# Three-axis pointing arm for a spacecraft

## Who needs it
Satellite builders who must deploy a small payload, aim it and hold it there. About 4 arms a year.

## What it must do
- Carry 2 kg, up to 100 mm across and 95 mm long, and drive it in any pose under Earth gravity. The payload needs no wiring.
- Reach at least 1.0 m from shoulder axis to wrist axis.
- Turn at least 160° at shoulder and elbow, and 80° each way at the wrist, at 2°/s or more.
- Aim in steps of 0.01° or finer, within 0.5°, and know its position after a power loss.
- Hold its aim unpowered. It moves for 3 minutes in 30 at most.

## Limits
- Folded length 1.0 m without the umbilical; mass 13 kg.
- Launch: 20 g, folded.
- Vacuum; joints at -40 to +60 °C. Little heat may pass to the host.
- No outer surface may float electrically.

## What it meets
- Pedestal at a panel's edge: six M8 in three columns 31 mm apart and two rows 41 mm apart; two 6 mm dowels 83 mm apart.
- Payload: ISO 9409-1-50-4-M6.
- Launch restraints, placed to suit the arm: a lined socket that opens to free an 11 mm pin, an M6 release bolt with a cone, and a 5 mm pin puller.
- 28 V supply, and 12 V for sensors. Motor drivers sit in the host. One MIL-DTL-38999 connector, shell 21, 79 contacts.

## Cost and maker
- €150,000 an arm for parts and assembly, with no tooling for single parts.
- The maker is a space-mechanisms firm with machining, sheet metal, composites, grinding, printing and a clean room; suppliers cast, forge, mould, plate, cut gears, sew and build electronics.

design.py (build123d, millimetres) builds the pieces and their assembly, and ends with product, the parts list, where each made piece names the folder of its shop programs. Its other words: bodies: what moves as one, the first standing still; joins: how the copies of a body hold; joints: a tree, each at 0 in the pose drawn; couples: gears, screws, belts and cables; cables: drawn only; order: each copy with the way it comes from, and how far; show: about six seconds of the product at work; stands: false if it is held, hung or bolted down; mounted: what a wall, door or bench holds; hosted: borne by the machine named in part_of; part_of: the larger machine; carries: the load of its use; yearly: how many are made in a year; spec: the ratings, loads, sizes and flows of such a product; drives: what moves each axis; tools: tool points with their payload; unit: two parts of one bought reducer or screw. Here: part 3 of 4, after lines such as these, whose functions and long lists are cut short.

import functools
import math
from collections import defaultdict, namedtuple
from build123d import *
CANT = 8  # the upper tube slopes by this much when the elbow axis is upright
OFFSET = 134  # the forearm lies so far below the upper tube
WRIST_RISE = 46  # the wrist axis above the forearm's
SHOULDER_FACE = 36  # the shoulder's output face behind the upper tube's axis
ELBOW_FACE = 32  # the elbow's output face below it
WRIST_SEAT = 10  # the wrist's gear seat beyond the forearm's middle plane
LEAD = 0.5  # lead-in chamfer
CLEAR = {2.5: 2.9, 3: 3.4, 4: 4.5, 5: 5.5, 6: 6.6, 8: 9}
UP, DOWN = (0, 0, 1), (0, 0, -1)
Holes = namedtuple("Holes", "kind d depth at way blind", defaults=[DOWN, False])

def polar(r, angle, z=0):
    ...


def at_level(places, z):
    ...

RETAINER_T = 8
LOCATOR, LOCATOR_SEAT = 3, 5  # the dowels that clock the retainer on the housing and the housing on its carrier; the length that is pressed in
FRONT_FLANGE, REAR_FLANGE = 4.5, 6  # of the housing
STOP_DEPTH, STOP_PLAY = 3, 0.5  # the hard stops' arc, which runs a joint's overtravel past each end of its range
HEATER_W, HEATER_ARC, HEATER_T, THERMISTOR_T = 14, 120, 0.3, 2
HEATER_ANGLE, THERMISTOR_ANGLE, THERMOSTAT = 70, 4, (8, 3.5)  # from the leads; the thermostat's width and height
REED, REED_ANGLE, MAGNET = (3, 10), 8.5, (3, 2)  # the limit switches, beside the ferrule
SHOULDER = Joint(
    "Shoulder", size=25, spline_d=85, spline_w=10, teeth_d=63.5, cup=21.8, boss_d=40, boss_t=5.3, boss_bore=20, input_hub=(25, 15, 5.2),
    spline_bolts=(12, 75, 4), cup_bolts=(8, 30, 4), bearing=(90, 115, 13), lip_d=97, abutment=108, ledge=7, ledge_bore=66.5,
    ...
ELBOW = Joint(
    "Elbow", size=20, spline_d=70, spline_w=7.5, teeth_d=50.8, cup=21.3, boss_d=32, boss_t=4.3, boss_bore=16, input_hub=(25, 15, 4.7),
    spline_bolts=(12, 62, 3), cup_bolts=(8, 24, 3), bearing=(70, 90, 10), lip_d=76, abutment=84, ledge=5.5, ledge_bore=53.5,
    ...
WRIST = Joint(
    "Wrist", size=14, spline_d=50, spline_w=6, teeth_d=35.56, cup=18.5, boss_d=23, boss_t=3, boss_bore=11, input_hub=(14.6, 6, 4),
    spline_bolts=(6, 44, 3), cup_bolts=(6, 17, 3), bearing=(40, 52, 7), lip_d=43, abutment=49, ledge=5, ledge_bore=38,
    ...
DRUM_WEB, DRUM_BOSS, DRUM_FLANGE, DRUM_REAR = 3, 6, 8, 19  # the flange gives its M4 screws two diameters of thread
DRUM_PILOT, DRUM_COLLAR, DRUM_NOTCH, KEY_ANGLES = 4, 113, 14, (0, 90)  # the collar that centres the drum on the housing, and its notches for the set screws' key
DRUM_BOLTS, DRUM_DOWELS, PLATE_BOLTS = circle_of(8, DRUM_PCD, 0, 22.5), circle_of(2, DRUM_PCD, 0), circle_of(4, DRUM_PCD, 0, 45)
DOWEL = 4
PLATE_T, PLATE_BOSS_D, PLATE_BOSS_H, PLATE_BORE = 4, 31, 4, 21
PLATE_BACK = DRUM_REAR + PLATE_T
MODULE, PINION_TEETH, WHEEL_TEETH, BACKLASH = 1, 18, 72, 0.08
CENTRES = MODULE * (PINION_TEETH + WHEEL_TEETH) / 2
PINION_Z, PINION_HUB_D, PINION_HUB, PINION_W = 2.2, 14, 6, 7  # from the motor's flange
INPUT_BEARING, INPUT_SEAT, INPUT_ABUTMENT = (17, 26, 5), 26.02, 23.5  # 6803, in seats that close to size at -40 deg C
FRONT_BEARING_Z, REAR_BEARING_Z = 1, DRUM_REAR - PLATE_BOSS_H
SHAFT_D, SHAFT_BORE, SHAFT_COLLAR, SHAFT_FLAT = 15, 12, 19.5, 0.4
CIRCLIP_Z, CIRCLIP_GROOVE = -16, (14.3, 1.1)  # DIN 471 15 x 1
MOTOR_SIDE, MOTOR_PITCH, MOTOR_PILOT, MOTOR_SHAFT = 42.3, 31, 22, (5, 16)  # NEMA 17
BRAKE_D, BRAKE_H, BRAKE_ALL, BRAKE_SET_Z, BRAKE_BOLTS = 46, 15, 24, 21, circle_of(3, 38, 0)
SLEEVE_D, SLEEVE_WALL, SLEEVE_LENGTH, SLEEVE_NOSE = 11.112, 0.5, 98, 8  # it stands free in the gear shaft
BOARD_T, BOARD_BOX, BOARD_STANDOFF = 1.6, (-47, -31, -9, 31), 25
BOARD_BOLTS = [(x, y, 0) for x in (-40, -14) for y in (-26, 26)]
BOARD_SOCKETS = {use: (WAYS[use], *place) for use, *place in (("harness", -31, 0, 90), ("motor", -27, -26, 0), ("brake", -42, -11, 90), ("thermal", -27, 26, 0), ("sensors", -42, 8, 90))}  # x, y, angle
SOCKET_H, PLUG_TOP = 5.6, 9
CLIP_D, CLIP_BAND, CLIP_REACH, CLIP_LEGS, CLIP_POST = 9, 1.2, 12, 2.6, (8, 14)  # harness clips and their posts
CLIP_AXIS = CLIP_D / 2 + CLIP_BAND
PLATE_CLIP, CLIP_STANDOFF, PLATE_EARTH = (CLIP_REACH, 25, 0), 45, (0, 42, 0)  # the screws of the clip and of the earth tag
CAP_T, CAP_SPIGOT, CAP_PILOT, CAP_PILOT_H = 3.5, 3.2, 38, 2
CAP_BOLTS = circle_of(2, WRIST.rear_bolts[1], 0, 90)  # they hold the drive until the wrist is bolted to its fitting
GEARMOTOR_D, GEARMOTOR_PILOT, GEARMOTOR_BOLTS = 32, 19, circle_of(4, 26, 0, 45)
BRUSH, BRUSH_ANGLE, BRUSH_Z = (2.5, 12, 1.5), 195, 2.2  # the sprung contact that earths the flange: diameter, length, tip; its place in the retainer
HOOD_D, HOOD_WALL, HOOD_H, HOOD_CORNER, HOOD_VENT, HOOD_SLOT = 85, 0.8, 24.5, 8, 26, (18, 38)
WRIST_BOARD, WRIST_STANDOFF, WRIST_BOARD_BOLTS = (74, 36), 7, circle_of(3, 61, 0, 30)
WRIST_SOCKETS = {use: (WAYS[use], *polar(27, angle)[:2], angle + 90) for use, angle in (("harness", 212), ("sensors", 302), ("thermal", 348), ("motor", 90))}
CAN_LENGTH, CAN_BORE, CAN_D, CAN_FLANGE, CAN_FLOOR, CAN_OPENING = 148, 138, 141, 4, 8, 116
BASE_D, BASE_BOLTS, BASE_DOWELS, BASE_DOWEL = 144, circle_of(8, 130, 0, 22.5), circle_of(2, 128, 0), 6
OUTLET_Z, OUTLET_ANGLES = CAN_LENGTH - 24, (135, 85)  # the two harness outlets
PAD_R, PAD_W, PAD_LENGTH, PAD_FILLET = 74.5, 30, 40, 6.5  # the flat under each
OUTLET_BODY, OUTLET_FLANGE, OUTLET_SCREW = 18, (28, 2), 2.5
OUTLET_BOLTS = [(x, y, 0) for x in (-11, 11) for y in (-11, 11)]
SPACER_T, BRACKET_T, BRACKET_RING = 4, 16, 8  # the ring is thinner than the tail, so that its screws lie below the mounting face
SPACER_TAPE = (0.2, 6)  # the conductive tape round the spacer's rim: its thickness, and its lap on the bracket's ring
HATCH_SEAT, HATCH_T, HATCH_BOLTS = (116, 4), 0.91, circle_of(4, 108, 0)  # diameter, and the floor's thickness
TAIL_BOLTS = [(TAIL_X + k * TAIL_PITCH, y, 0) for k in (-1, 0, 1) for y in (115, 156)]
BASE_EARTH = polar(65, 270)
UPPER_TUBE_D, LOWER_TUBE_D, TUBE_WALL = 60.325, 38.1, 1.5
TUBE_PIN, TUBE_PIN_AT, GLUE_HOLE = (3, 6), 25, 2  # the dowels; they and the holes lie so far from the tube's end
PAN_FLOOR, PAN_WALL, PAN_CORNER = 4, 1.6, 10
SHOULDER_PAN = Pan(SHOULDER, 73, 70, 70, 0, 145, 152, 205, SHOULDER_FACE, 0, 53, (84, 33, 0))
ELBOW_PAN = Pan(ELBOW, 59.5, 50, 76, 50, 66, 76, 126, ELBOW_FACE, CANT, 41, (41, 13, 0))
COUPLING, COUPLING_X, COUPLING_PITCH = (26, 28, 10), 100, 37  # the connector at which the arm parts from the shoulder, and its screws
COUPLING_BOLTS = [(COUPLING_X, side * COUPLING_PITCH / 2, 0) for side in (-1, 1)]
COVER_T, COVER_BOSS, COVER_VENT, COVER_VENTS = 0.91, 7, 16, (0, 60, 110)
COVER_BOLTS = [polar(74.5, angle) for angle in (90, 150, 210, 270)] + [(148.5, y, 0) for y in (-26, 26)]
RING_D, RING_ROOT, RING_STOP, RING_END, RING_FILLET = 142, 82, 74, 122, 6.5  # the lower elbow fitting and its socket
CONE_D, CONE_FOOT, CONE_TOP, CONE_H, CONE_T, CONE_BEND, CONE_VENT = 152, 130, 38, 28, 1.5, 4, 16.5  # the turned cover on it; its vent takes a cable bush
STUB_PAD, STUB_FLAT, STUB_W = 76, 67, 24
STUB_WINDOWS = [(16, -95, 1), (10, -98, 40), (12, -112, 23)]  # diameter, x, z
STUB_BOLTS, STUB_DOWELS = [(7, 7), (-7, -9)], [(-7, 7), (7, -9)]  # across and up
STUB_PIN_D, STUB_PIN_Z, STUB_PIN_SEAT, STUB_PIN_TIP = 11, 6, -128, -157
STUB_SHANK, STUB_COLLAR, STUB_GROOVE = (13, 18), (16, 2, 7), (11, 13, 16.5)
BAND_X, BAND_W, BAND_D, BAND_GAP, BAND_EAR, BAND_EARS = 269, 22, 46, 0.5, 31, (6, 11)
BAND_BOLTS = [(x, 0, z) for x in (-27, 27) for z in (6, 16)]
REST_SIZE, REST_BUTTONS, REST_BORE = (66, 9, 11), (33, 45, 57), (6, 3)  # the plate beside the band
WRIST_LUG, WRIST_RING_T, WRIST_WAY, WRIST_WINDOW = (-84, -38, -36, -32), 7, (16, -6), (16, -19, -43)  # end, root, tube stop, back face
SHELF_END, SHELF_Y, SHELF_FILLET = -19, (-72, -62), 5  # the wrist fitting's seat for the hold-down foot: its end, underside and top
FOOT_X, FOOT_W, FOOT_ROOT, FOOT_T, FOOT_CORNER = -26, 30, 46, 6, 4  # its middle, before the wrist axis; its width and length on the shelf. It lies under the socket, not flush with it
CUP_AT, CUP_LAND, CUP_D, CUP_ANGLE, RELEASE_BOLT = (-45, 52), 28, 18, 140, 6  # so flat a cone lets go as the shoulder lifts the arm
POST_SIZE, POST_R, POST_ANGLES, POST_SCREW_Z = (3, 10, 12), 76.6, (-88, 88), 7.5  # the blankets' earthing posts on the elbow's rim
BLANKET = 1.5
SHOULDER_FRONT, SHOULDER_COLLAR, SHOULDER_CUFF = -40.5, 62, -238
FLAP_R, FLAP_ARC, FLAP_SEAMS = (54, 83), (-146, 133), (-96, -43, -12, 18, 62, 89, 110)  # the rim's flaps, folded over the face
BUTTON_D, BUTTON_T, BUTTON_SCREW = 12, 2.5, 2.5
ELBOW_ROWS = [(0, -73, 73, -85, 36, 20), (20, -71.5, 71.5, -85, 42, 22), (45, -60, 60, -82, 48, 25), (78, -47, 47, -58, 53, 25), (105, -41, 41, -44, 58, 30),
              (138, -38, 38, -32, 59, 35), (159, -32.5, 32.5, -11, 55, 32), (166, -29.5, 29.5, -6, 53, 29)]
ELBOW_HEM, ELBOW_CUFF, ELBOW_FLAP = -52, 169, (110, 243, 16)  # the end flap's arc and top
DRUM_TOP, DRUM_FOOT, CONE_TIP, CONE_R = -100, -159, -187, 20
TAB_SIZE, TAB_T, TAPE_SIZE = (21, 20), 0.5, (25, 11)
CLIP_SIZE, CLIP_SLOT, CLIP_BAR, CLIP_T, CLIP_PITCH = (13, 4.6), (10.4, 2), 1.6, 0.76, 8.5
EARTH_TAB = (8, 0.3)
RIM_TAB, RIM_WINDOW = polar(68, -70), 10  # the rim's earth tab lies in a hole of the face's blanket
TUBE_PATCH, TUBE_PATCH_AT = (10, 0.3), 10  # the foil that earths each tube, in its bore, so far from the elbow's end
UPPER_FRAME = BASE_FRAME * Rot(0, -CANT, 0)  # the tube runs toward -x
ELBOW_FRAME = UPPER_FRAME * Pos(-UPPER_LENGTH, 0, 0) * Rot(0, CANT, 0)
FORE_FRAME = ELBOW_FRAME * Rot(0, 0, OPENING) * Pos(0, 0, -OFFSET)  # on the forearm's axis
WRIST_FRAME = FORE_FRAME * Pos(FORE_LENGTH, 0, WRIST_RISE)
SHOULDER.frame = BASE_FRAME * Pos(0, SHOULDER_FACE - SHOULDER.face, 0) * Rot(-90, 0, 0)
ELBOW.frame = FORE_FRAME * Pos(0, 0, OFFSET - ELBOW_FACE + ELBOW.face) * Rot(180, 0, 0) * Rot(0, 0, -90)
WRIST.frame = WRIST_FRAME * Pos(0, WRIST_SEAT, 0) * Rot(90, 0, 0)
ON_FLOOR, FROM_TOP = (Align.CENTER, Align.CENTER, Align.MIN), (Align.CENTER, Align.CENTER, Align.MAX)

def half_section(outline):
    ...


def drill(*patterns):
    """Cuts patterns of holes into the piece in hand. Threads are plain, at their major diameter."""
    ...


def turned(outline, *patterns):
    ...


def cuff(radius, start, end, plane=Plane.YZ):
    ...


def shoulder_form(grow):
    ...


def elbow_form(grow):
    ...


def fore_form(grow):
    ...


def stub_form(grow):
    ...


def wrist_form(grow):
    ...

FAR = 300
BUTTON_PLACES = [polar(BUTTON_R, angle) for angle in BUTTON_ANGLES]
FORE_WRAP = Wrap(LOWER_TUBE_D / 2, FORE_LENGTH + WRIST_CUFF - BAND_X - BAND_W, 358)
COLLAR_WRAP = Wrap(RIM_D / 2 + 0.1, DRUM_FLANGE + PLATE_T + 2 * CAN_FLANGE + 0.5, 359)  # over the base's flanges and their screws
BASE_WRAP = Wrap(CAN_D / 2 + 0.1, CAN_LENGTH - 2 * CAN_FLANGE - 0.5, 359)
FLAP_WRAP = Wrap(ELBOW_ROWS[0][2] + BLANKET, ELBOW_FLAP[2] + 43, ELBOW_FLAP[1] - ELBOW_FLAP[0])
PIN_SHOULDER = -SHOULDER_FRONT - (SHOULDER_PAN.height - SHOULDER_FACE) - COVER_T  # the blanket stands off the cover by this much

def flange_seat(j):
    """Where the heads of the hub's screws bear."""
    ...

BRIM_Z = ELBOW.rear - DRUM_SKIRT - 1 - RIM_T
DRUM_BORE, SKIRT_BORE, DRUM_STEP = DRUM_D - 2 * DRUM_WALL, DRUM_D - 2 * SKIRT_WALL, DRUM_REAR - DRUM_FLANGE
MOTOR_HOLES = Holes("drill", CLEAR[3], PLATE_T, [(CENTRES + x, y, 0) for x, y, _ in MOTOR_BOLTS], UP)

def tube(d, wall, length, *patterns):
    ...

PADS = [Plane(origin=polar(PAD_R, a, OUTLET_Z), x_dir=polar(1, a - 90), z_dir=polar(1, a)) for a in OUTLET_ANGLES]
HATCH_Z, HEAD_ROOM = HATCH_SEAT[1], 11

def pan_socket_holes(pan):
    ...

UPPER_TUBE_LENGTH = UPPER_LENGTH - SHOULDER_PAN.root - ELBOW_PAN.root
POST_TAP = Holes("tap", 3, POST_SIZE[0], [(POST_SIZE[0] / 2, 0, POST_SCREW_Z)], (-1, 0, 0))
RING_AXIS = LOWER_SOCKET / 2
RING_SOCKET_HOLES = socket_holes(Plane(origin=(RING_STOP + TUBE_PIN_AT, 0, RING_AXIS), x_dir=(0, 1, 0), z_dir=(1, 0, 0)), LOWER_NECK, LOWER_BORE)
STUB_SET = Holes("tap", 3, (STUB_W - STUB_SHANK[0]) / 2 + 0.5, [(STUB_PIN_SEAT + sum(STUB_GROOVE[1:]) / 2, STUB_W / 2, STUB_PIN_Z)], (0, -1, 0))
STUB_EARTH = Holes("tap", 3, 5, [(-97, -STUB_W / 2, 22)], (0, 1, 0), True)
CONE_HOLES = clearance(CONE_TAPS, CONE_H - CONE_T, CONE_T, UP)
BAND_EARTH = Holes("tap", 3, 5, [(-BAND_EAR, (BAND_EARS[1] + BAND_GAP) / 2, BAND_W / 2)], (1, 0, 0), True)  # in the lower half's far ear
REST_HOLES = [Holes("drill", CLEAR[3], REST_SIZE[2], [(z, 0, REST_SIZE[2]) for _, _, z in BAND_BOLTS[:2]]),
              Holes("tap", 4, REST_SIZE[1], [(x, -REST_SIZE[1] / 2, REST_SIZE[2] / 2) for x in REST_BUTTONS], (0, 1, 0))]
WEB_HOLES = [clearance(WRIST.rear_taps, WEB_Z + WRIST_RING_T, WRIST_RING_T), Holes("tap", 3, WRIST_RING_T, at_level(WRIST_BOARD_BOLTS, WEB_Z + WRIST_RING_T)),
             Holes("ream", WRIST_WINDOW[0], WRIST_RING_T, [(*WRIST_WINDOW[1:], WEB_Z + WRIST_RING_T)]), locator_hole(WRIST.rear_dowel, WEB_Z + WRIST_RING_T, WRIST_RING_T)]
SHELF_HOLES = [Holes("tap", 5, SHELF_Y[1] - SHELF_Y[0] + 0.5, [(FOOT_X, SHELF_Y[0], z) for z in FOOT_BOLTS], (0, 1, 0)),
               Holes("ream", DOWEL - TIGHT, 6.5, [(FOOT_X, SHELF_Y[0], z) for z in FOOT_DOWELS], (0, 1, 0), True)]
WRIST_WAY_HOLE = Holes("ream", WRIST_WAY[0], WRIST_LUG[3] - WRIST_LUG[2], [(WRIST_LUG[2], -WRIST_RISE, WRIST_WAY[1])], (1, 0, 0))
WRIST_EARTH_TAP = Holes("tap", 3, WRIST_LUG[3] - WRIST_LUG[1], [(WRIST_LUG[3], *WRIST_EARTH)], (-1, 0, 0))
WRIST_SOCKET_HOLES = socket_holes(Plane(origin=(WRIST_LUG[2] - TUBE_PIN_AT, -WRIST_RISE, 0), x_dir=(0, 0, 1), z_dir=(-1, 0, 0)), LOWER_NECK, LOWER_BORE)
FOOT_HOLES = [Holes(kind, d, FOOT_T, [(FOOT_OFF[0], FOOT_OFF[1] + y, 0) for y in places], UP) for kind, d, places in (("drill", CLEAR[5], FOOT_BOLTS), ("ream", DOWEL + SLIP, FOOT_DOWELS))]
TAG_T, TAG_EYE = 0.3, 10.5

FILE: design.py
def make_tube_patch(d):
    """It lies in the bore of a tube of that diameter, centred on +x."""
    (side, t), bore = TUBE_PATCH, d - 2 * TUBE_WALL
    arc = math.degrees(2 * side / bore)
    with BuildPart() as foil:
        revolve(Rot(0, 0, -arc / 2) * half_section([(bore - 2 * t, -side / 2), (bore, -side / 2), (bore, side / 2), (bore - 2 * t, side / 2)]), Axis.Z, arc)
    return foil.part


def make_button_stud():
    return turned([(0, 0), (BUTTON_SCREW, 0), (BUTTON_SCREW, BUTTON_T), (5, BUTTON_T), (5, BUTTON_T + 1, 0.7), (0, BUTTON_T + 1)])


COUPLING_EAR = CLIP_LEGS


def make_coupling():
    """A mated pair of Micro-D connectors; the wires run along x."""
    with BuildPart() as pair:
        Box(*COUPLING, align=ON_FLOOR)
        chamfer(pair.edges().filter_by(Axis.X), 1.5)
        with BuildSketch():
            SlotCenterToCenter(COUPLING_PITCH, CLIP_POST[0], rotation=90)
        extrude(amount=COUPLING_EAR)
        drill(Holes("drill", CLEAR[3], COUPLING_EAR, [(0, y, 0) for _, y, _ in COUPLING_BOLTS], UP))
    return pair.part


def make_socket(ways, plug):
    """A two-row connector of 2 mm pitch: the shroud on the board, or the keyed plug in it."""
    with BuildPart() as part:
        if not plug:
            Box(ways + 3, 5.5, SOCKET_H, align=ON_FLOOR)
        with BuildSketch(Plane.XY.offset(1.6)) as nose:
            Rectangle(ways + 1, 4)
            chamfer(nose.vertices().group_by(Axis.Y)[-1], 0.8)
        extrude(amount=PLUG_TOP - 1.6, mode=Mode.ADD if plug else Mode.SUBTRACT)
    return part.part


def make_harness_clip():
    """A P-clip: the cable runs along y, the screw is at +x."""
    t, end = CLIP_BAND, CLIP_REACH + 5
    r, bend, upper = (CLIP_D + t) / 2, 1 + t / 2, CLIP_LEGS - t / 2
    fall = math.degrees(math.asin((CLIP_AXIS - upper - bend) / (r + bend)))
    knee = (r + bend) * math.cos(math.radians(fall))
    with BuildPart() as band:
        with BuildLine(Plane.XZ) as path:
            Line((end, t / 2), (0, t / 2))
            CenterArc((0, CLIP_AXIS), r, -90, -270 - fall)
            CenterArc((knee, upper + bend), bend, 180 - fall, 90 + fall)
            Line((knee, upper), (end, upper))
        with BuildSketch(Plane(origin=(end, 0, t / 2), x_dir=(0, 1, 0), z_dir=(-1, 0, 0))):
            Rectangle(10, t)
        sweep(path=path.line)
        with Locations((CLIP_REACH, 0)):
            Cylinder(CLEAR[3] / 2, 10, mode=Mode.SUBTRACT)
        fillet(band.edges().filter_by(Axis.Z).group_by(Axis.X)[-1], 4)
    return band.part


OUTLET_INSIDE, OUTLET_SHELL, ANGLED_AXIS, ANGLED_REACH, STRAIGHT_REACH = 9, 12, 23, 16, 34


def outlet_key():
    with BuildPart() as key:
        Box(OUTLET_BODY / 2 + 1, 2, OUTLET_SHELL, align=(Align.MIN, Align.CENTER, Align.MIN))
    return key.part


def make_outlet():
    """Receptacle with a square flange, which bears at z = 0."""
    side, t = OUTLET_FLANGE
    with BuildPart() as outlet:
        revolve(half_section([(0, -OUTLET_INSIDE), (OUTLET_BODY, -OUTLET_INSIDE, LEAD), (OUTLET_BODY, OUTLET_SHELL), (0, OUTLET_SHELL)]), Axis.Z)
        with BuildSketch():
            RectangleRounded(side, side, 3)
        extrude(amount=t)
        add(outlet_key())
        drill(Holes("drill", CLEAR[OUTLET_SCREW], t, OUTLET_BOLTS, UP))
    return outlet.part


def make_outlet_plug(angled):
    nut = [(0, OUTLET_SHELL), (OUTLET_BODY, OUTLET_SHELL), (OUTLET_BODY, 4), (24, 4, LEAD), (24, 14.5, LEAD), (20, 14.5)]
    with BuildPart() as plug:
        revolve(half_section([*nut, (20, ANGLED_AXIS + 9, 4), (0, ANGLED_AXIS + 9)] if angled else [*nut, (20, 22), (12, STRAIGHT_REACH), (0, STRAIGHT_REACH)]), Axis.Z)
        add(outlet_key(), mode=Mode.SUBTRACT)
        if angled:
            add(cuff(8, 0, ANGLED_REACH, Plane.YZ.shift_origin((0, 0, ANGLED_AXIS))))
    return plug.part


def make_umbilical():
    """The mated pair of round connectors at which the arm's harness ends; its backshell is at z = 0."""
    with BuildPart() as pair:
        revolve(half_section([(0, 0), (28, 0, 1), (28, -9), (41, -9, 1), (41, -17), (38, -17), (38, -19), (41, -19), (41, -27, 1), (35, -27), (35, -46), (26, -46), (26, -54), (0, -54)]), Axis.Z)
        with Locations((0, 0, -40)):
            Box(44, 44, 2.5)
    return pair.part


def make_bundle_sleeve(d, length):
    return tube(d + 1, 0.4, length)


def make_bundle_tie(d):
    """Three turns of cord and their knot."""
    with BuildPart() as tie:
        with Locations(*[(0, 0, 1.5 * k) for k in (-1, 0, 1)]):
            Torus(d / 2 + 0.8, 0.8)
        with Locations((d / 2 + 2, 0)):
            Sphere(1.6)
    return tie.part


def make_spacer_tape():
    """It laps onto the bracket's ring on the side away from the tail, and so is earthed."""
    t, lap = SPACER_TAPE
    inside, outside, top = BASE_D, BASE_D + 2 * t, SPACER_T + lap
    with BuildPart() as tape:
        revolve(half_section([(inside, 0), (outside, 0), (outside, SPACER_T), (inside, SPACER_T)]), Axis.Z)
        revolve(Rot(0, 0, 180) * half_section([(inside, SPACER_T), (outside, SPACER_T), (outside, top), (inside, top)]), Axis.Z, 180)
    return tape.part


# ================================================================ where each copy sits, and when it is fitted
PLACES, BODIES, JOINS, COPY, EYE, TAB = defaultdict(list), defaultdict(list), [], {}, {}, {}
FLIP, HERE = Rot(180, 0, 0), Location()
PREFIX = {"ISO4762": "Cap screw", "ISO7380": "Button screw", "ISO10642": "Countersunk screw", "ISO4026": "Set screw"}


def level(z):
    return Pos(0, 0, z)


def facing(origin, z_dir, x_dir=None):
    return Plane(origin=origin, x_dir=x_dir, z_dir=z_dir).location


def spot(frame, point=(0, 0, 0)):
    return [round(v, 3) for v in (frame * Pos(point)).position]


def heading(frame, way):
    return [round(v, 6) for v in (frame * Pos(way)).position - frame.position]


def join(how, first, *others):
    JOINS.extend([first, other, how] for other in others)


class Bench:
    """A sub-assembly. Places and ways are given in its frame; travel clears all that stands on it."""

    def __init__(self, name, frame, travel=160):
        self.name, self.frame, self.travel, self.steps = name, frame, travel, []

    def place(self, piece, body, *places):
        names = [f"{piece}-{len(PLACES[piece]) + k + 1}" for k in range(len(places))]
        PLACES[piece] += [self.frame * place for place in places]
        BODIES[body] += names
        return names

    def fit(self, names, way=UP, travel=None):
        self.steps.append({"put": names, "from": heading(self.frame, way), "travel": travel or self.travel} if self.steps else {"put": names})
        return names

    def put(self, piece, body, place=HERE, way=UP, travel=None):
        return self.fit(self.place(piece, body, place), way, travel)[0]

    def put_all(self, piece, body, places, way=UP):
        return self.fit(self.place(piece, body, *places), way)

    def wrap(self, piece, body, place):
        self.steps.append({"put": self.place(piece, body, place), "in_place": "wound"})
        return self.steps[-1]["put"][0]

    def screw(self, standard, d, length, body, points, side=UP, travel=None):
        """Screws whose heads lie at the points, and which come from that side."""
        return self.fit(self.place(f"{PREFIX[standard]} M{d}x{length}", body, *[facing(p, side) for p in points]), side, travel or length + 6)

    def add(self, other, way=UP, travel=None):
        self.steps.append({"group": other.name, "steps": other.steps})
        self.fit([f"@{other.name}"], way, travel)


def turned_by(place, points):
    return [tuple((place * Pos(p)).position) for p in points]


def slow_side(j, fixed, output, screws):
    """Housing, output bearings, hub, flange and the two splines. screws: lengths for hub, cup and circular spline."""
    bench, name, turn = Bench(f"{j.name.lower()} joint", j.frame), j.name, Rot(0, 0, j.pose)
    case, length = bench.put(f"{name} housing", fixed), 12 if j is WRIST else 8  # the wrist's dowel goes through the cap into the fitting
    join("press", case, bench.put(f"Dowel {LOCATOR}x{length}", fixed, Pos(j.rear_dowel) * level(j.rear - LOCATOR_SEAT), travel=20))
    hub = Bench(f"{name.lower()} hub", j.frame)
    hub.put(f"{name} hub", output, turn)
    for place in (level(j.back - j.width), level(j.back - j.width) * FLIP):
        hub.fit([hub.place(f"{name} bearing {part}", body, place)[0] for part, body in (("outer ring", fixed), ("balls", fixed), ("inner ring", output))], DOWN)
    bench.add(hub, DOWN)
    keeper = Bench(f"{name.lower()} retainer", j.frame)
    ring = keeper.put(f"{name} retainer", fixed)
    join("press", ring, keeper.put(f"Dowel {LOCATOR}x8", fixed, Pos(j.front_dowel) * level(j.nose - LOCATOR_SEAT), travel=20))
    join("glue", ring, keeper.put(f"{name} encoder stator", fixed, way=DOWN), *keeper.put_all("Limit switch", fixed, [Pos(p) for p in j.sensors[::2]]))
    bench.add(keeper, DOWN)
    for x, y, _ in j.retainer_taps.at:  # each is set in from the side, between the housing's flanges
        way_in = [heading(j.frame, (0, 0, 10.5)), heading(j.frame, (x / 2, y / 2, 0))]
        bench.steps.append({"put": bench.place("Cap screw M3x10", fixed, Pos(x, y, j.nose + FRONT_FLANGE)), "path": way_in})
    for side, over in ((1, HERE), (-1, FLIP)):
        for piece, angle, place in (("heater", HEATER_ANGLE, level(HEATER_W / 2) * over), ("thermistor", THERMISTOR_ANGLE, level(4))):
            a = j.lead_angle + side * angle
            join("glue", case, bench.put(f"{name} {piece}", fixed, Rot(0, 0, a) * level(j.heater_z) * place, polar(1, a)))
    bench.put(f"{name} preload ring", output, way=DOWN)
    if j is WRIST:  # bonded with silver-filled epoxy; it slides on the preload ring
        out = polar(1, BRUSH_ANGLE)
        join("glue", ring, bench.put("Earthing contact", fixed, facing(polar(j.lip_d / 2, BRUSH_ANGLE, j.keeper + BRUSH_Z), out), out, 20))
    nose = Bench(f"{name.lower()} flange", j.frame * turn)
    flange = COPY[j, "flange"] = nose.put(f"{name} flange", output)
    join("press", flange, nose.put(f"{name} stop pin", output, Pos(j.stop_r, 0, j.keeper + STOP_DEPTH - 0.3 - j.stop_length)))
    join("glue", flange, *nose.put_all("Limit magnet", output, [Pos(p) * level(-MAGNET[1]) for p in j.magnets]), nose.put(f"{name} encoder rotor", output, level(j.flange_back)))
    bench.add(nose, DOWN)
    bench.screw("ISO10642" if j is WRIST else "ISO4762", j.hub_taps.d, screws[0], output, turned_by(turn, at_level(j.hub_taps.at, flange_seat(j))), DOWN)
    bench.put(f"{name} friction shim", output, turn)
    COPY[j, "flexspline"] = bench.put(f"{name} flexspline", output, turn)
    if j is WRIST:
        bench.put("Wrist cup washer", output, turn)
    else:
        centre = Bench(f"{name.lower()} sleeve", j.frame)
        washer, end = centre.put(f"{name} cup washer", output, turn), level(-j.cup - SLEEVE_NOSE)
        COPY[j, "sleeve"] = centre.put("Cable sleeve", output, end)
        join("press", washer, COPY[j, "sleeve"])
        join("glue", COPY[j, "sleeve"], centre.put("Sleeve mouth", output, end * FLIP, DOWN))
        bench.add(centre)
    bench.screw("ISO4762", j.cup_taps.d, screws[1], output, turned_by(turn, at_level(j.cup_taps.at, j.washer_top)))
    bench.put(f"{name} circular spline", fixed)
    bench.screw("ISO4762", j.spline_taps.d, screws[2], fixed, at_level(j.spline_taps.at, j.spline_w))
    return bench


def fit_board(bench, piece, body, z, sockets):
    board = Bench(f"{bench.name} board", bench.frame * level(z))
    laminate = board.put(piece, body)
    seats = [(ways, Pos(x, y, BOARD_T) * Rot(0, 0, angle)) for ways, x, y, angle in sockets.values()]
    join("solder", laminate, *[board.put(f"Socket {ways} way", body, seat) for ways, seat in seats])
    bench.add(board)
    for ways, seat in seats:
        bench.put(f"Plug {ways} way", body, level(z) * seat)


def fit_clip(bench, body, place, post=False):
    """A harness clip whose cable runs along the place's y."""
    up, rise = heading(place, UP), CLIP_POST[1] if post else 0
    if post:
        bench.put("Clip post", body, place * Pos(CLIP_REACH, 0, 0), up, 30)
    bench.put("Harness clip", body, place * level(rise), up, 30)
    bench.screw("ISO4762", 3, 6 + rise, body, turned_by(place, [(CLIP_REACH, 0, rise + CLIP_LEGS)]), up)


def fit_tag(bench, body, place):
    """An earth tag on bare metal, with its tail along the place's x. Gives the frame of its eye."""
    up = heading(place, UP)
    bench.put("Solder tag", body, place, up, 20)
    bench.put("Washer M3", body, place * level(TAG_T), up, 20)
    bench.screw("ISO4762", 3, 4, body, turned_by(place, [(0, 0, TAG_T + 0.5)]), up)
    return bench.frame * place * Pos(TAG_EYE, 0, TAG_T)


def fit_outer_tab(bench, body, name, blanket, place):
    """An earth tab on the outside of a blanket that is in place."""
    join("glue", blanket, bench.put("Earth tab", body, place, heading(place, UP), 10))
    TAB[name] = bench.frame * place


def fit_tube(bench, body, name, d, place, patch):
    """A tube with the foil that earths it, which is bonded with silver-filled epoxy; patch is the foil's place on the tube."""
    part = Bench(name.lower(), bench.frame * place, 30)
    tube_ = part.put(name, body)
    join("glue", tube_, part.put(f"{name} earth patch", body, patch, heading(patch, DOWN)))
    bench.add(part, heading(place, UP))
    TAB[name] = part.frame * patch * facing((d / 2 - TUBE_WALL, 0, 0), (-1, 0, 0))
    return tube_


def fit_pins(bench, body, fitting, frame, holes):
    """The two dowels of a bonded socket; frame is the fitting's on the bench."""
    for hole in holes[:2]:
        place = frame * facing(hole.at[0], hole.way)
        join("press", fitting, bench.put("Dowel {}x{}".format(*TUBE_PIN), body, place, heading(place, DOWN), 12))

def fast_side(bench, j, fixed, output):
    """Drum, gear shaft, motor, brake and board, on the slow side's bench."""
    name, rear, turn = j.name, j.rear, Rot(0, 0, 90)
    shaft, rotor, back = f"{name.lower()} input", f"{name.lower()} rotor", j.rear + PLATE_BACK
    drum = Bench(f"{name.lower()} drum", j.frame)
    case = drum.put("White drum", fixed, level(rear))
    join("press", case, *drum.put_all(f"Dowel {DOWEL}x12", fixed, [Pos(p) for p in at_level(DRUM_DOWELS, rear + DRUM_REAR - 4.5)]))
    spindle = Bench(f"{name.lower()} gear shaft", j.frame)
    COPY[j, "wheel"] = spindle.put("Gear shaft", shaft, level(rear) * turn)
    for z, way in ((FRONT_BEARING_Z, DOWN), (REAR_BEARING_Z, UP)):  # pressed on by their inner rings; the outer ones take the wave generator's thrust, one each way
        _, inner = spindle.fit([spindle.place(f"Input bearing {ring} ring", body, level(rear + z))[0] for ring, body in (("outer", fixed), ("inner", shaft))], way)
        join("press", COPY[j, "wheel"], inner)
    drum.add(spindle)
    COPY[j, "wave"], *_ = drum.fit([drum.place(f"{name} {part}", shaft, turn)[0] for part in ("wave generator", "Oldham ring", "Oldham hub")], DOWN)
    if j is ELBOW:
        drum.put("Wave spacer", shaft, level(rear + CIRCLIP_Z), DOWN)
    join("snap", COPY[j, "wheel"], drum.put("Circlip 15", shaft, level(rear + CIRCLIP_Z - 1), DOWN))
    for angle in KEY_ANGLES[::-1]:
        drum.screw("ISO4026", 3, 5, shaft, [polar(SHAFT_D / 2 - SHAFT_FLAT + 5, angle, j.spline_w + j.input_hub[2] / 2)], polar(1, angle))
    bench.add(drum)
    bench.screw("ISO4762", 4, 8, fixed, at_level(j.rear_taps.at, rear + DRUM_WEB))
    bench.put("End shim", fixed, level(rear + REAR_BEARING_Z + INPUT_BEARING[2]))

    motor = Bench(f"{name.lower()} motor", j.frame * Pos(CENTRES, 0, back) * FLIP)
    mesh = Rot(0, 0, 180 / PINION_TEETH)
    _, COPY[j, "stator"], COPY[j, "rotor"] = motor.fit(motor.place(f"{name} motor end caps", fixed, HERE) + motor.place(f"{name} motor stator", fixed, HERE) + motor.place(f"{name} motor shaft", rotor, mesh))
    COPY[j, "pinion"] = motor.put("Pinion", rotor, mesh * level(PINION_Z))
    motor.screw("ISO4026", 3, 5, rotor, turned_by(mesh, [(0, MOTOR_SHAFT[0] / 2 - 0.5 + 5, PINION_Z + PINION_HUB / 2)]), heading(mesh, (0, 1, 0)))
    plate = Bench(f"{name.lower()} motor plate", j.frame * level(rear + DRUM_REAR))
    plate.put("Motor plate", fixed)
    plate.add(motor)
    plate.screw("ISO4762", 3, 8, fixed, MOTOR_HOLES.at, DOWN)
    plate.put("Brake magnet", fixed, level(PLATE_T))
    plate.screw("ISO4762", 3, 8, fixed, BRAKE_BOLTS, DOWN)
    bench.add(plate)
    bench.screw("ISO10642", 3, 8, fixed, at_level(PLATE_BOLTS, back))
    bench.put("Brake armature", shaft, level(back) * turn)
    bench.screw("ISO4026", 3, 5, shaft, [(0, SHAFT_D / 2 - SHAFT_FLAT + 5, back + BRAKE_SET_Z)], (0, 1, 0))
    bench.put_all(f"Standoff {BOARD_STANDOFF}", fixed, [Pos(p) for p in at_level(BOARD_BOLTS, back)])
    join("glue", COPY[j, "sleeve"], bench.put("Sleeve mouth", output, level(SLEEVE_LENGTH - j.cup - SLEEVE_NOSE)))
    EYE[j] = fit_tag(bench, fixed, Pos(PLATE_EARTH) * level(back))
    fit_board(bench, "Joint board", fixed, back + BOARD_STANDOFF, BOARD_SOCKETS)
    bench.screw("ISO4762", 3, 6, fixed, at_level(BOARD_BOLTS, back + BOARD_STANDOFF + BOARD_T))
    bench.put(f"Standoff {CLIP_STANDOFF}", fixed, Pos(PLATE_CLIP) * level(back))
    fit_clip(bench, fixed, Pos(0, PLATE_CLIP[1], back + CLIP_STANDOFF))


# ---------------------------------------------------------------- shoulder and base
robot = slow_side(SHOULDER, "base", "upper arm", (14, 14, 16))
fast_side(robot, SHOULDER, "base", "upper arm")
CAN_Z = SHOULDER.rear + PLATE_BACK
BRACKET_Z = CAN_Z + CAN_LENGTH + SPACER_T
can = robot.put("Base can", "base", level(CAN_Z))
robot.screw("ISO4762", 4, 16, "base", at_level(DRUM_BOLTS, CAN_Z + CAN_FLANGE))
OUTLETS = [level(CAN_Z) * pad.location for pad in PADS]
for outlet, angle in zip(OUTLETS, OUTLET_ANGLES):
    robot.put("Harness outlet", "base", outlet, polar(1, angle), 40)
    robot.screw("ISO7380", OUTLET_SCREW, 8, "base", turned_by(outlet, at_level(OUTLET_BOLTS, OUTLET_FLANGE[1])), polar(1, angle))
spacer = robot.put("Thermal spacer", "base", level(BRACKET_Z - SPACER_T))
foot = Bench("base bracket", SHOULDER.frame * level(BRACKET_Z))
bracket = foot.put("Base bracket", "base")
join("press", bracket, *foot.put_all(f"Dowel {BASE_DOWEL}x20", "base", [Pos(p) for p in at_level(BASE_DOWELS, BRACKET_RING - 20)], DOWN))
robot.add(foot)
robot.screw("ISO4762", 6, 20, "base", at_level(BASE_BOLTS, BRACKET_Z + BRACKET_RING))  # they also earth the can, across the spacer
join("glue", robot.wrap("Spacer tape", "base", level(BRACKET_Z - SPACER_T)), spacer, bracket)
EYE["base"] = fit_tag(robot, "base", Pos(BASE_EARTH) * level(BRACKET_Z + BRACKET_RING) * Rot(0, 0, -90))
robot.put("Base hatch", "base", level(BRACKET_Z + HATCH_Z))
robot.screw("ISO7380", 3, 6, "base", at_level(HATCH_BOLTS, BRACKET_Z + HATCH_Z + HATCH_T))
HOST_BOLTS = robot.screw("ISO4762", 8, 30, "base", at_level(TAIL_BOLTS, BRACKET_Z), DOWN)
base_blanket = robot.wrap("Base blanket", "base", level(CAN_Z + CAN_LENGTH - BASE_WRAP.width))
collar_blanket, COLLAR_TAB_ANGLE = robot.wrap("Base collar blanket", "base", level(SHOULDER.rear + DRUM_STEP)), 280
join("glue", can, base_blanket, collar_blanket)  # with tape
for name, blanket, wrap, angle, z in (("Base", base_blanket, BASE_WRAP, 270, BRACKET_Z - 14), ("Base collar", collar_blanket, COLLAR_WRAP, COLLAR_TAB_ANGLE, CAN_Z)):
    fit_outer_tab(robot, "base", name, blanket, facing(polar(wrap.radius + BLANKET, angle, z), polar(1, angle)))
for piece, outlet, angle in zip(("Angled harness plug", "Straight harness plug"), OUTLETS, OUTLET_ANGLES):
    robot.put(piece, "base", outlet, polar(1, angle), 40)
UMBILICAL = (36, 255, CAN_Z + OUTLET_Z)
umbilical = robot.put("Umbilical connector", "base", facing(UMBILICAL, (0, -1, 0), (1, 0, 0)), (0, 1, 0))

# ---------------------------------------------------------------- upper link
SHOULDER_PAN_FRAME = UPPER_FRAME * Pos(0, SHOULDER_FACE, 0) * Rot(90, 0, 0) * Rot(0, 0, 180)
ELBOW_PAN_FRAME = ELBOW_FRAME * level(-ELBOW_FACE)
FACE_FRAME = UPPER_FRAME * Pos(0, SHOULDER_FRONT, 0) * Rot(90, 0, 0)


def on_robot(frame, travel=120):
    """Goes on with the robot's own steps, in another frame."""
    bench = Bench(robot.name, frame, travel)
    bench.steps = robot.steps
    return bench


link = Bench("upper link", UPPER_FRAME, 80)
upper_tube = fit_tube(link, "upper arm", "Upper tube", UPPER_TUBE_D, facing((-SHOULDER_PAN.root, 0, 0), (-1, 0, 0), UP), level(UPPER_TUBE_LENGTH - TUBE_PATCH_AT) * FLIP)
for piece, pan, frame, way in (("Shoulder fitting", SHOULDER_PAN, SHOULDER_PAN_FRAME, (1, 0, 0)), ("Upper elbow fitting", ELBOW_PAN, ELBOW_PAN_FRAME, (-1, 0, 0))):
    fitting = link.put(piece, "upper arm", UPPER_FRAME.inverse() * frame, way)
    fit_pins(link, "upper arm", fitting, UPPER_FRAME.inverse() * frame, pan_socket_holes(pan))
    join("glue", upper_tube, fitting)
shoulder_pan = on_robot(SHOULDER_PAN_FRAME)
shoulder_pan.add(link)
shoulder_pan.screw("ISO4762", 5, 10, "upper arm", at_level(SHOULDER.link_taps.at, PAN_FLOOR))
EYE[SHOULDER, "pan"] = fit_tag(shoulder_pan, "upper arm", Pos(SHOULDER_PAN.earth) * level(PAN_FLOOR) * Rot(0, 0, 180))
fit_clip(shoulder_pan, "upper arm", Pos(SHOULDER_PAN.clip_x, 0, PAN_FLOOR) * Rot(0, 0, -90), post=True)
shoulder_pan.put_all("Clip post", "upper arm", [Pos(p) for p in at_level(COUPLING_BOLTS, PAN_FLOOR)])
shoulder_pan.put("Harness coupling", "upper arm", Pos(COUPLING_X, 0, PAN_FLOOR + CLIP_POST[1]))
shoulder_pan.screw("ISO4762", 3, 20, "upper arm", at_level(COUPLING_BOLTS, PAN_FLOOR + CLIP_POST[1] + COUPLING_EAR))

# ---------------------------------------------------------------- wrist
wrist = slow_side(WRIST, "forearm", "flange", (8, 10, 10))
GEARMOTOR_Z = WRIST.rear + CAP_T
drive = Bench("wrist drive", WRIST.frame)
COPY[WRIST, "stator"], COPY[WRIST, "rotor"] = drive.fit(drive.place("Wrist gearmotor", "forearm", level(GEARMOTOR_Z)) + drive.place("Wrist gearmotor shaft", "wrist input", level(GEARMOTOR_Z)))
drive.put("Wrist cap", "forearm", level(WRIST.rear), DOWN)
drive.screw("ISO4762", 3, 10, "forearm", at_level(GEARMOTOR_BOLTS, WRIST.rear - CAP_SPIGOT), DOWN)
COPY[WRIST, "wave"] = drive.put("Wrist wave generator", "wrist input", way=DOWN)
join("snap", COPY[WRIST, "rotor"], drive.put("Circlip 6", "wrist input", level(-0.7), DOWN))
for angle in (0, -90):
    drive.screw("ISO4026", 3, 4, "wrist input", [polar(WRIST.input_hub[1] / 2 - SHAFT_FLAT + 4, angle, WRIST.spline_w + WRIST.input_hub[2] / 2)], polar(1, angle))
wrist.add(drive)
wrist.screw("ISO10642", 3, 8, "forearm", at_level(CAP_BOLTS, GEARMOTOR_Z))

# ---------------------------------------------------------------- forearm
RING_FRAME = level(RING_AXIS) * FLIP
fore = Bench("forearm link", FORE_FRAME, 80)
ring = fore.put("Lower elbow fitting", "forearm", RING_FRAME)
lug = Bench("stub", FORE_FRAME, 40)
stub, stub_pin = lug.put("Stub", "forearm"), lug.put("Stub pin", "forearm", facing((STUB_PIN_SEAT, 0, STUB_PIN_Z), (-1, 0, 0)), (-1, 0, 0))
join("press", stub, stub_pin, *lug.put_all(f"Dowel {DOWEL}x12", "forearm", [facing((-STUB_PAD - 5.5, y, z), (1, 0, 0)) for y, z in STUB_DOWELS], (1, 0, 0)))
lug.screw("ISO4026", 3, 6, "forearm", [(STUB_SET.at[0][0], STUB_GROOVE[0] / 2 + 6, STUB_PIN_Z)], (0, 1, 0))
EYE["stub"] = fit_tag(lug, "forearm", facing(STUB_EARTH.at[0], (0, -1, 0), DOWN))
fore.add(lug, (-1, 0, 0))
fore.screw("ISO4762", 5, 16, "forearm", [(-STUB_FLAT, y, z) for y, z in STUB_BOLTS], (1, 0, 0))
lower_tube = fit_tube(fore, "forearm", "Lower tube", LOWER_TUBE_D, facing((RING_STOP, 0, 0), (1, 0, 0), UP), level(TUBE_PATCH_AT))
fit_pins(fore, "forearm", ring, RING_FRAME, RING_SOCKET_HOLES)
hand = Bench("wrist fitting", WRIST_FRAME * Rot(90, 0, 0), 70)
wrist_fitting = hand.put("Wrist fitting", "forearm")
join("glue", wrist_fitting, *[hand.put("Cable bush", "forearm", facing(holes.at[0], -Vector(holes.way)), -Vector(holes.way)) for holes in (WRIST_WAY_HOLE, WEB_HOLES[2])])
join("press", wrist_fitting, *hand.put_all(f"Dowel {DOWEL}x12", "forearm", [facing(p, (0, -1, 0)) * level(-SHELF_HOLES[1].depth) for p in SHELF_HOLES[1].at], (0, -1, 0)))
EYE[WRIST] = fit_tag(hand, "forearm", facing(WRIST_EARTH_TAP.at[0], (1, 0, 0), UP))
fore.add(hand, (1, 0, 0))
fit_pins(fore, "forearm", wrist_fitting, FORE_FRAME.inverse() * hand.frame, WRIST_SOCKET_HOLES)
join("glue", lower_tube, ring, wrist_fitting)
BAND_FRAMES = [facing((BAND_X, 0, 0), (1, 0, 0), (0, side, 0)) for side in (1, -1)]
join("clamp", lower_tube, fore.put("Band top", "forearm", BAND_FRAMES[0]), fore.put("Band bottom", "forearm", BAND_FRAMES[1], DOWN))
REST_Y, REST_Z = BAND_BOLTS[0][0], -BAND_EARS[1] - REST_SIZE[2]
fore.screw("ISO4762", 3, 16, "forearm", [(BAND_X + z, y, -BAND_EARS[1]) for y, _, z in BAND_BOLTS[2:]], DOWN)
fore.put("Rest plate", "forearm", Pos(BAND_X, REST_Y, REST_Z), DOWN)
fore.screw("ISO4762", 3, 25, "forearm", [(BAND_X + z, y, REST_Z + REST_BORE[1]) for y, _, z in BAND_BOLTS[:2]], DOWN)
fore.screw("ISO7380", 4, 6, "forearm", turned_by(Pos(BAND_X, REST_Y, REST_Z), REST_HOLES[1].at), (0, -1, 0))
EYE["band"] = fit_tag(fore, "forearm", BAND_FRAMES[1] * facing(BAND_EARTH.at[0], (-1, 0, 0), UP))

# ---------------------------------------------------------------- elbow, and the links go together
elbow = slow_side(ELBOW, "forearm", "upper arm", (14, 12, 12))
fast_side(elbow, ELBOW, "forearm", "upper arm")
RING_Z = ELBOW.rear + PLATE_BACK
elbow_pan, elbow_end, wrist_end = on_robot(ELBOW_PAN_FRAME), on_robot(ELBOW.frame), on_robot(WRIST.frame)
elbow_pan.add(elbow, DOWN)
elbow_pan.screw("ISO4762", 4, 10, "upper arm", at_level(ELBOW.link_taps.at, PAN_FLOOR))
EYE[ELBOW, "pan"] = fit_tag(elbow_pan, "upper arm", Pos(ELBOW_PAN.earth) * level(PAN_FLOOR))
fit_clip(elbow_pan, "upper arm", Pos(ELBOW_PAN.clip_x, 0, PAN_FLOOR) * Rot(0, 0, -90), post=True)
elbow_end.add(fore)
elbow_end.screw("ISO4762", 4, 16, "forearm", at_level(DRUM_BOLTS, RING_Z + CAN_FLANGE))
cone = on_robot(FORE_FRAME * level(-RING_AXIS - CONE_H))
cap = Bench("elbow cover", cone.frame, 20)
join("glue", cap.put("Elbow cover", "forearm"), cap.put("Cable bush", "forearm", level(-CONE_T) * FLIP, DOWN))
cone.add(cap, DOWN)
cone.screw("ISO7380", 3, 6, "forearm", CONE_HOLES.at, DOWN)
WEB_BACK = GEARMOTOR_Z + WRIST_RING_T
wrist_end.add(wrist, DOWN)
wrist_end.screw("ISO4762", 3, 16, "forearm", at_level(WRIST.rear_taps.at, WEB_BACK), travel=60)
wrist_end.put_all(f"Standoff {WRIST_STANDOFF}", "forearm", [Pos(p) for p in at_level(WRIST_BOARD_BOLTS, WEB_BACK)])
wrist_end.name = "wrist"
fit_board(wrist_end, "Wrist board", "forearm", WEB_BACK + WRIST_STANDOFF, WRIST_SOCKETS)
HOOD_Z = WEB_BACK + WRIST_STANDOFF + BOARD_T + BOARD_STANDOFF
wrist_end.put_all(f"Standoff {BOARD_STANDOFF}", "forearm", [Pos(p) for p in at_level(WRIST_BOARD_BOLTS, HOOD_Z - BOARD_STANDOFF)])
wrist_end.put("Wrist cover", "forearm", level(HOOD_Z))
wrist_end.screw("ISO7380", 3, 6, "forearm", at_level(WRIST_BOARD_BOLTS, HOOD_Z + HOOD_WALL))

# ---------------------------------------------------------------- cover and blankets
lid = Bench("shoulder cover", FACE_FRAME)
cover = lid.put("Shoulder cover", "upper arm", FACE_FRAME.inverse() * SHOULDER_PAN_FRAME * level(SHOULDER_PAN.height))
pins = lid.put_all("Blanket pin", "upper arm", [Pos(p) for p in at_level(BUTTON_PLACES, -PIN_SHOULDER)])
join("glue", cover, *pins)
shoulder_pan.add(lid)
shoulder_pan.screw("ISO7380", 3, 6, "upper arm", at_level(COVER_BOLTS, SHOULDER_PAN.height + COVER_T))
upper, face, crook, lower, tip = (on_robot(frame) for frame in (UPPER_FRAME, FACE_FRAME, ELBOW_FRAME, FORE_FRAME, WRIST_FRAME))
NEAR, AWAY = (0, -1, 0), (0, 1, 0)


def seat_on(form, start, way, along, inside=False):
    """The place on a blanket's outside, or inside, that a line from start meets, with x toward along."""
    hits = [hit for hit in form(0 if inside else BLANKET).find_intersection_points(Axis(start, way)) if (hit[0] - Vector(start)).dot(Vector(way)) > 0]
    point, normal = min(hits, key=lambda hit: (hit[0] - Vector(start)).length)
    return facing(point, -normal if inside else normal, Vector(along) - normal * normal.dot(Vector(along)))


def put_panel(bench, body, piece, way, tab=None, place=HERE):
    """tab: the place of the earth tab on its inside, if it has none on its outside."""
    if tab is None:
        return bench.put(f"{piece} blanket", body, place, way)
    panel = Bench(f"{piece.lower()} blanket", bench.frame, 10)
    cloth, TAB[piece] = panel.put(f"{piece} blanket", body, place), bench.frame * tab
    join("glue", cloth, panel.put("Earth tab", body, tab, heading(tab, UP), 3))
    bench.add(panel, way)
    return cloth


def cover_with(bench, body, held_by, *panels):
    """Two panels, sewn to each other on the arm; the seam is cut and sewn anew for access."""
    pair = [put_panel(bench, body, *panel) for panel in panels]
    join("sew", *pair)
    join("glue", held_by, *pair)
    return pair


SIDE_TAB_Y = -22  # the earth tabs of the shoulder's two halves lie so far before the tube's axis
top, bottom = cover_with(upper, "upper arm", upper_tube, *[(f"Shoulder {half}", way, seat_on(shoulder_form, (-COVER_VENTS[2], SIDE_TAB_Y, 0), way, (1, 0, 0), inside=True))
                                                          for half, way in (("top", UP), ("bottom", DOWN))])
front = put_panel(face, "upper arm", "Shoulder face", UP, Pos(-COVER_VENTS[1], 0, 0) * FLIP)
rim = put_panel(face, "upper arm", "Shoulder rim", UP, Pos(RIM_TAB) * level(BLANKET) * FLIP, level(BLANKET))
join("sew", front, top, bottom, rim)
face.put_all("Blanket button", "upper arm", [Pos(p) for p in at_level(BUTTON_PLACES, 2 * BLANKET)])
face.screw("ISO7380", BUTTON_SCREW, 6, "upper arm", at_level(BUTTON_PLACES, 2 * BLANKET + BUTTON_T))
POST_PLACES = [Rot(0, 0, angle) * Pos(POST_R, 0, ELBOW.face - ELBOW_FACE - BRIM_Z) for angle in POST_ANGLES]
join("glue", COPY[ELBOW, "flange"], *crook.put_all("Earth post", "upper arm", POST_PLACES))
elbow_near, elbow_far = cover_with(crook, "upper arm", upper_tube, ("Elbow near", NEAR), ("Elbow far", AWAY))
flap, FLAP_TAB_ANGLE = crook.wrap("Elbow flap blanket", "upper arm", level(ELBOW_FLAP[2] - FLAP_WRAP.width) * Rot(0, 0, ELBOW_FLAP[0])), ELBOW_FLAP[0] + 8
join("sew", flap, elbow_near, elbow_far)
for name, blanket, post in zip(("Elbow near", "Elbow far"), (elbow_near, elbow_far), POST_PLACES):
    tag = post * facing(POST_TAP.at[0], (1, 0, 0), UP)
    fit_outer_tab(crook, "upper arm", name, blanket, tag * Pos(TAG_EYE, 0, ELBOW_ROWS[0][2] + BLANKET - POST_R - POST_SIZE[0] / 2))
    EYE[name] = fit_tag(crook, "upper arm", tag)
fit_outer_tab(crook, "upper arm", "Elbow flap", flap, facing(polar(FLAP_WRAP.radius + BLANKET, FLAP_TAB_ANGLE, ELBOW_FLAP[2] - FLAP_WRAP.width + EARTH_TAB[0]), polar(1, FLAP_TAB_ANGLE)))
SIDES, SEAM_TAB = (("near", NEAR), ("far", AWAY)), EARTH_TAB[0] / 2 + 0.5  # an earth tab's middle lies so far from a seam
fore_near, fore_far = cover_with(lower, "forearm", lower_tube, *[(f"Forearm {side}", way, Pos(Vector(way) * SEAM_TAB) * level(CONE_TIP + OFFSET)) for side, way in SIDES])
STUB_WAY = (STUB_WINDOWS[0][1], 0, STUB_WINDOWS[0][2])
stub_near, stub_far = cover_with(lower, "forearm", stub_pin, *[(f"Stub {side}", way, seat_on(stub_form, STUB_WAY, way, UP, inside=True)) for side, way in SIDES])
join("sew", fore_near, stub_near)
join("sew", fore_far, stub_far)
wrist_near, _ = cover_with(tip, "forearm", lower_tube, *[(f"Wrist {side}", way, seat_on(wrist_form, (-4, way[1] * SEAM_TAB, -WRIST_RISE), DOWN, (1, 0, 0), inside=True)) for side, way in SIDES])
SLEEVE_SEAM = facing((BAND_X + BAND_W, 0, 0), (1, 0, 0), Vector(NEAR).rotate(Axis.X, -40))
sleeve = lower.wrap("Forearm sleeve blanket", "forearm", SLEEVE_SEAM)
join("glue", lower_tube, sleeve)  # tape at both cuffs
fit_outer_tab(lower, "forearm", "Forearm sleeve", sleeve, facing((BAND_X + BAND_W + 12, FORE_WRAP.radius + BLANKET, 0), AWAY))
FOOT_PLACE = Pos(*CUP_AT, SHELF_Y[0] - FOOT_T)
tip.put("Hold-down foot", "forearm", FOOT_PLACE, DOWN, 20)
tip.screw("ISO7380", 5, 16, "forearm", turned_by(FOOT_PLACE, FOOT_HOLES[0].at), DOWN)

# ---------------------------------------------------------------- tabs and tapes on the blankets
def fit_tab(bench, body, blanket, seat, button=False):
    """A reinforcing patch with its pair of clips, or with a button; silver-filled epoxy joins them to the blanket's outer layer."""
    tab = Bench(f"tab {len(PLACES['Blanket tab']) + 1}", bench.frame * seat, 10)
    film = tab.put("Blanket tab", body)
    join("sew", film, blanket)
    if button:
        join("glue", tab.put("Blanket button", body, level(TAB_T)), film, tab.put("Button stud", body, level(TAB_T)))
    else:
        join("glue", film, *tab.put_all("Blanket clip", body, [Pos(side * CLIP_PITCH / 2, 0, TAB_T) for side in (-1, 1)]))
    bench.add(tab, heading(seat, UP), 10)


# Along the upper link: x, and degrees up from the front
SHOULDER_TABS, SHOULDER_BUTTONS = [(-224, 9), (-224, -51), (-224, 65), (-166, 57), (-166, -66), (-195, -64), (-60, -72)], [(-174, -28), (-193, 58)]
ELBOW_TABS = [(-11, 13), (-4, -11), (61, -23), (87, -14), (130, 26), (156, -14), (156, 34), (93, 40), (98, -60), (157, -78), (36, -35)]
ELBOW_BUTTONS = [(34, -10), (120, -42), (133, -76)]
FACE_TAB = (-149, 8, BLANKET)
DRUM_TABS, DRUM_TAPES = [(-124, 23), (-71, 23)], [(-152, -15), (-111, -15), (-85, -15)]  # degrees round the elbow, z
ELBOW_TAPES = (-30, 32.5, 91.5, 121.5)  # over its top seam
STUB_TABS = [(-98, 41), (-122, 24)]  # x, z
TAPE_ANGLES, WRIST_TAPES, STUB_TAPE = (-96, -43, -12, 18, 62, 110), [(-8, 18), (10, -14), (-72, -46), (-51, -40)], (-119, 2)  # round the shoulder; x, z
for bench, form, slope, tabs, buttons in ((upper, shoulder_form, 0, SHOULDER_TABS, SHOULDER_BUTTONS), (crook, elbow_form, math.tan(math.radians(CANT)), ELBOW_TABS, ELBOW_BUTTONS)):
    for x, angle in tabs + buttons:
        out, blanket = Vector(NEAR).rotate(Axis.X, -angle), elbow_near if slope else top if angle > 0 else bottom
        fit_tab(bench, "upper arm", blanket, seat_on(form, Vector(x, 0, max(x, 0) * slope) + out * FAR, -out, (1, 0, 0)), (x, angle) in buttons)
fit_tab(face, "upper arm", front, Pos(FACE_TAB))
for angle, z in DRUM_TABS:
    fit_tab(lower, "forearm", fore_near, seat_on(fore_form, polar(FAR, angle, z), polar(-1, angle), UP))
for x, z in STUB_TABS:
    fit_tab(lower, "forearm", stub_near, seat_on(stub_form, (x, -FAR, z), AWAY, UP))
join("glue", rim, *face.put_all("Seam tape", "upper arm", [Rot(0, 0, a) * Pos(FLAP_R[1] - TAPE_SIZE[0] / 2 - 1, 0, 2 * BLANKET) for a in TAPE_ANGLES]))
for bench, form, blanket, along, points in ((tip, wrist_form, wrist_near, UP, WRIST_TAPES), (lower, stub_form, stub_near, (1, 0, 0), [STUB_TAPE])):
    join("glue", blanket, *bench.put_all("Seam tape", "forearm", [seat_on(form, (x, -FAR, z), AWAY, along) for x, z in points], NEAR))
for angle, z in DRUM_TAPES:
    join("glue", fore_near, lower.put("Seam tape", "forearm", seat_on(fore_form, polar(FAR, angle, z), polar(-1, angle), polar(1, angle + 90)), polar(1, angle), 10))
for tape in crook.put_all("Seam tape", "upper arm", [seat_on(elbow_form, (x, 0, FAR), DOWN, (1, 0, 0)) for x in ELBOW_TAPES]):
    join("glue", tape, elbow_near, elbow_far)

# ================================================================ harness
CABLES = []
BEND = 3.05  # least bend radius, in diameters


def stations(body, frame, *points):
    return [(body, Vector(spot(frame, p))) for p in points]


def run(d, finish, corners):
    """A cable from corner to corner, rounded at each."""
    ways = [(b[1] - a[1]).normalized() for a, b in zip(corners, corners[1:])]
    through = [(*corners[0], ways[0])]
    for (body, point), before, after in zip(corners[1:], ways, ways[1:]):
        reach = BEND * d * math.tan(math.radians(before.get_angle(after)) / 2)
        through += [(body, point - before * reach, before), (body, point + after * reach, after)] if reach > 0.3 else [(body, point, after)]
    through.append((*corners[-1], ways[-1]))
    kept = [p for k, p in enumerate(through) if not k or (p[1] - through[k - 1][1]).length > 0.5]
    CABLES.append({"d": d, "finish": finish, "through": [[body, [round(v, 2) for v in point], [round(v, 4) for v in way]] for body, point, way in kept]})


def plug_top(j):
    return (WEB_BACK + WRIST_STANDOFF if j is WRIST else j.rear + PLATE_BACK + BOARD_STANDOFF) + BOARD_T + PLUG_TOP


def into(j, use, rise, shift=0):
    """The last two corners of a lead: above its plug, and on it."""
    _, x, y, angle = (WRIST_SOCKETS if j is WRIST else BOARD_SOCKETS)[use]
    dx, dy, _ = polar(shift, angle)
    return [(x + dx, y + dy, plug_top(j) + rise), (x + dx, y + dy, plug_top(j))]


for j, body in ((SHOULDER, "base"), (ELBOW, "forearm"), (WRIST, "forearm")):
    top_z, way_r, rise = plug_top(j), 39.5 if j is WRIST else 63, 7.5 if j is WRIST else 5.5
    for k, angle in enumerate((-14.5, -11.5, -5.5, -2.5, 2.5, 5.5, 11.5, 14.5)):  # two leads for each heater and thermistor
        a, z = j.lead_angle + angle, j.heater_z + (11 if abs(angle) > 10 else 7)
        proud = HEATER_T if abs(angle) > 10 else THERMISTOR_T
        out = [polar(33, a, z), polar(way_r, a, 4.5)] if j is WRIST else [polar(way_r + 2, a, z)]
        run(0.9, "white plastic", stations(body, j.frame, polar(j.body_d / 2 + proud, a, z), *out, polar(way_r, a, top_z + rise), *into(j, "thermal", rise, 3.5 - k)))
    for side, (x, y, z) in zip((-1, 0, 1), j.sensors):  # the limit switches' twin leads, and the encoder's between them
        a = j.lead_angle + side * REED_ANGLE
        run(1.2 if side else 1.4, "black plastic", stations(body, j.frame, (x, y, z + (REED[1] if side else RETAINER_T)), (x, y, -6 if j is WRIST else z + 18),
                                                            polar(way_r, a, 4.5), polar(way_r, a, top_z + 4.5), *into(j, "sensors", 4.5, 3 * side)))
    if j is not WRIST:
        back, side = j.rear + PLATE_BACK, -MOTOR_SIDE / 2
        lead_z = back + j.motor_length - 3
        run(2.4, "red plastic", stations(body, j.frame, (CENTRES, side, lead_z), (CENTRES, side - 9, lead_z), (CENTRES - 25, side - 9, top_z + 8.5), *into(j, "motor", 8.5)))
        run(1.6, "blue plastic", stations(body, j.frame, polar(BRAKE_D / 2, 195, back + 7), polar(55, 195, back + 7), polar(55, 195, top_z + 5.5), *into(j, "brake", 5.5)))
run(2, "red plastic", stations("forearm", WRIST.frame, (0, GEARMOTOR_D / 2, plug_top(WRIST) + 8), *into(WRIST, "motor", 8)))

# Each feed is screened and wrapped in PTFE tape, and is taped up to size under each clip. Every signal has a return of its own, but for the sensor rail's.
#   Shoulder and elbow: 8 wires of 26 AWG, two for each end of a phase (1.4 A a wire, bundled in vacuum), and 18 of 30 AWG (0.7 A). Wrist: 4 and 16.
# The contacts at the ends that pass a sleeve are pushed into their shells after threading.
FEED_D, WRIST_FEED_D, EARTH_D, LEAD_D = 4.4, 3.8, 1.2, 0.9
ELBOW_SIDE, WRIST_SIDE, EARTH_SIDE, EARTH_LIFT = -1.95, 2.25, 0.3, 3.2  # how they lie in a sleeve or a clip
LAY = {SHOULDER: 180, ELBOW: 90}  # the bundle is turned so far in the clip on the motor plate, and so lies untwisted near the middle of the joint's range
LAY_SPREAD, EARTH_CORNER = 0.4, 5  # the bundle opens inside a sleeve; an earth wire that lies inside the feeds' bend cuts the corner

OUTLET_END, OUTLET_LEVEL, PAN_RUN = PAD_R - OUTLET_INSIDE, CAN_Z + OUTLET_Z, PAN_FLOOR + CLIP_POST[1] + CLIP_AXIS
CLIP_Z, WAY_Z = PLATE_BACK + CLIP_STANDOFF + CLIP_AXIS, WRIST_WAY[1] + WRIST_SEAT


def over_plate(j, y, side, lift=0):
    """A cable's place in the run that passes the clip on a motor plate."""
    lay = Vector(side, -lift).rotate(Axis.Z, LAY[j])
    return Vector(lay.X, y, j.rear + CLIP_Z - lay.Y)


def through(j, body, pan_frame, side, lift=0):
    """From the clip in a pan, through the joint's sleeve, to the clip on its motor plate; the cable twists over the length between them."""
    mouth, far = (j.frame.inverse() * pan_frame * Pos(-lift, side, -24)).position, Vector(side, -lift, 60).rotate(Axis.Z, LAY[j])
    halfway = Vector(mouth.X + far.X, mouth.Y + far.Y).normalized() * (math.hypot(side, lift) + LAY_SPREAD) + Vector(0, 0, (mouth.Z + far.Z) / 2)
    return (stations("upper arm", pan_frame, (-lift, side, PAN_RUN + lift), (-lift, side, -24)) +
            stations(body, j.frame, halfway, far, over_plate(j, far.Y, side, lift)))


def at_eye(body, eye, rise):
    return stations(body, eye, (0, 0, 0), (0, 0, rise))


def at_tab(body, tab, rise):
    return stations(body, tab, (0, 0, EARTH_TAB[1] + rise), (0, 0, EARTH_TAB[1]))


run(FEED_D, "brown plastic", stations("base", SHOULDER.frame, polar(OUTLET_END, OUTLET_ANGLES[1], OUTLET_LEVEL), polar(46, OUTLET_ANGLES[1], OUTLET_LEVEL), *into(SHOULDER, "harness", 30)))
